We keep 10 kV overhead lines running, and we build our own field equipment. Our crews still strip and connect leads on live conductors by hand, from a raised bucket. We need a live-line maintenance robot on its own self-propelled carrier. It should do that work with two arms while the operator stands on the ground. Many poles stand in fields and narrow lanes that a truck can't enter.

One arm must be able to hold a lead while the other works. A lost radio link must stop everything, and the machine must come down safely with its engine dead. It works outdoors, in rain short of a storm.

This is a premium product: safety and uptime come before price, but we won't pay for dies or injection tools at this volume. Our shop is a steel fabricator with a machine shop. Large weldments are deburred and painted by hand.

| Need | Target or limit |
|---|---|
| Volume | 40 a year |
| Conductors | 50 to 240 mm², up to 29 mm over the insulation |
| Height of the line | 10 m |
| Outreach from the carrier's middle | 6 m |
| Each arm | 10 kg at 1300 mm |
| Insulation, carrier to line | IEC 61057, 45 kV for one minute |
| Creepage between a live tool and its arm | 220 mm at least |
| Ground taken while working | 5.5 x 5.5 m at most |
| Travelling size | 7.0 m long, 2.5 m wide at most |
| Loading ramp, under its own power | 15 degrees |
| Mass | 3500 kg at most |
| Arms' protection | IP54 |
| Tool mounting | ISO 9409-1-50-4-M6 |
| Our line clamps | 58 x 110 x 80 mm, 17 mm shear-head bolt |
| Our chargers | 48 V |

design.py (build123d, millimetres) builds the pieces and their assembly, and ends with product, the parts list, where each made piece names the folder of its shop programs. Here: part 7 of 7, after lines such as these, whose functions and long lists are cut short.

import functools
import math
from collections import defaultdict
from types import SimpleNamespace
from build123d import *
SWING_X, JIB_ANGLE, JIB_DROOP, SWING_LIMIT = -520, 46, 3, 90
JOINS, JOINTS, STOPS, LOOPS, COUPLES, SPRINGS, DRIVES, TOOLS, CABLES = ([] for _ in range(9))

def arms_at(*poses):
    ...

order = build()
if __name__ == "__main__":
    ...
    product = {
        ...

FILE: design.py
        # Oil, 210 bar, 14 l/min: engine pump, or the 12 V emergency pump -> chassis valve bank -> travel motors, leg cylinders and slew motor; on through the rotary
        #   union -> boom valve bank -> lift, fold and extension cylinders; from its fourth section through the energy chain -> jib valve block -> both swing motors, or
        #   non-conductive hoses through the jib -> tip valve block -> levelling cylinder and bucket actuator. Without current that section reaches the levelling
        #   cylinder, so its lever keeps the bucket level in an emergency lowering. Holding valves, worms and spring brakes hold each axis without pressure.
        # 12 V, starter battery and alternator: starter and emergency pump, 150 A on 35 mm2, each behind its own contactor; control box, 20 A fuse -> starter solenoid,
        #   fuel stop solenoid (fed to run), emergency pump's contactor, coils of the three valve banks, lamps, aerial, key switch (off, run, start, emergency pump) and
        #   pendant socket, each leg's lock and pressure switch, both rest switches, and the CAN bus to the encoders, inclinometers, extension transducer and the fold cylinder's
        #   pressure transducers; the union's slip ring takes these to the turret. The bucket's encoder reports by the tip block's radio. The reel earths the chassis.
        # One stop chain: either button on the hoods, the one on the operator's radio handset (not drawn) and the robot's own each stop everything. The control box's
        #   safety relay drops every coil, the pump's contactor and the fuel solenoid, and its safety radio ends the two-channel enable signal that it sends every 50 ms.
        #   The main controller and every tool drive only while that signal arrives, so a lost link stops them too, within 0.2 s. The arms brake on their motors for 0.4 s,
        #   then the robot's safety relay drops both arm controllers' contactors and the brake pins fall; if the power fails at speed, the star wheels slip until the
        #   rotors stand. Each tool's relay cuts its motors, and its self-locking jaws hold.
        # The control box frees slew, booms and jib once each leg's switch sees its plunger home in the wide hole, each is loaded (its lamp lights) and the chassis is level.
        #   From boom angles, extension and the fold cylinder's pressures it limits the turret's moment to 38 kN m (about 7 m out, with 200 kg): the machine tips at 62,
        #   and its far foot would lift at 44. At that limit, or if a foot goes light, only the moves that shorten the reach stay free. No boom moves while a tool grips the line.
        #   The upper boom stays within -10 to 75 degrees of level; it rises over 3 degrees only with the jib in line. The jib folds past 90 degrees only with the
        #   telescope 600 out and the upper boom 3 degrees up, and is then lowered onto its rest. The ranges here are each joint's own
        # Legs and tracks get oil, by handset or by override lever, only through the enabling valve, and that opens only in the travel pose: both rest switches made,
        #   slew 0, telescope 600 out, the jib folded on its rest and the bucket turned 15 degrees back, into line. The machine is then 6 m long and 2.2 wide, and its bucket
        #   clears a 21 degree ramp. Its centre of mass lies 116 off the middle and 1240 above the ground, so on its tracks it tips at 17 degrees aside and 24 to the rear.
        #   The legs are swung in and out with their feet just off the ground, where the rear far one passes under the bracket, and are raised only when they are in.
        # 48 V, robot battery, 80 A fuse, and a fuse for each outlet: 20 A to each arm controller on 2.5 mm2, 16 A to the charging socket and 10 A to the main controller on
        #   1.5 mm2. Each arm controller's breaker passes 16 A -> J1 board -> from board to board through the hollow joints, with the CAN pair, on 1.5 mm2 PTFE wire
        #   (20 A) all the way -> tool changer. Each board's bridge feeds its motor (three red leads; at peak torque 17 A at J1 and J2, 13 at J3 and 5 in a wrist, which
        #   boards, plugs and leads bear for good), a low-side switch its brake solenoid (blue pair, 0.08 A), and the encoder reader is soldered to it.
        # 24 V, converter in the main controller, 10 A: computer -> camera, both scanners and the other pod's service socket; cooler; fan; aerials and key switch.
        # Each tool has its own 24 V battery, drivers and safety radio. No wire crosses the jib or a tool's insulator.
        "cables": CABLES,
        "order": order,
        "show": [{"move": {"jib swing": JIB_ANGLE}, "seconds": 0.7},
                 {"move": {"lower boom": 55, "upper boom": 90, "levelling": -35, "extension": 900, "slew": -35}, "seconds": 1.8},
                 {"move": {"bucket turn": 40, **arms_at((-80, -85, -260, 17, 109, 22), (53, 85, 260, 23, -164, -47))}, "seconds": 1.6},
                 {"move": {"gripper": 30, "stripper vice": 90}, "seconds": 0.4},
                 {"move": {"stripper": -1920, **arms_at((-79.44, -85.53, -259.76, 17.46, 109.29, 21.43))}, "seconds": 1.6, "steady": True}],
        "spec": {"grams": 2650000,
                 "volts": 48, "ip": 54,  # of the arms; the bucket is vented
                 "loads": [{"on": f"Arm flange-{k}", "newtons": 480, "way": [0, 0, -1]} for k in (1, 2)]},
    }
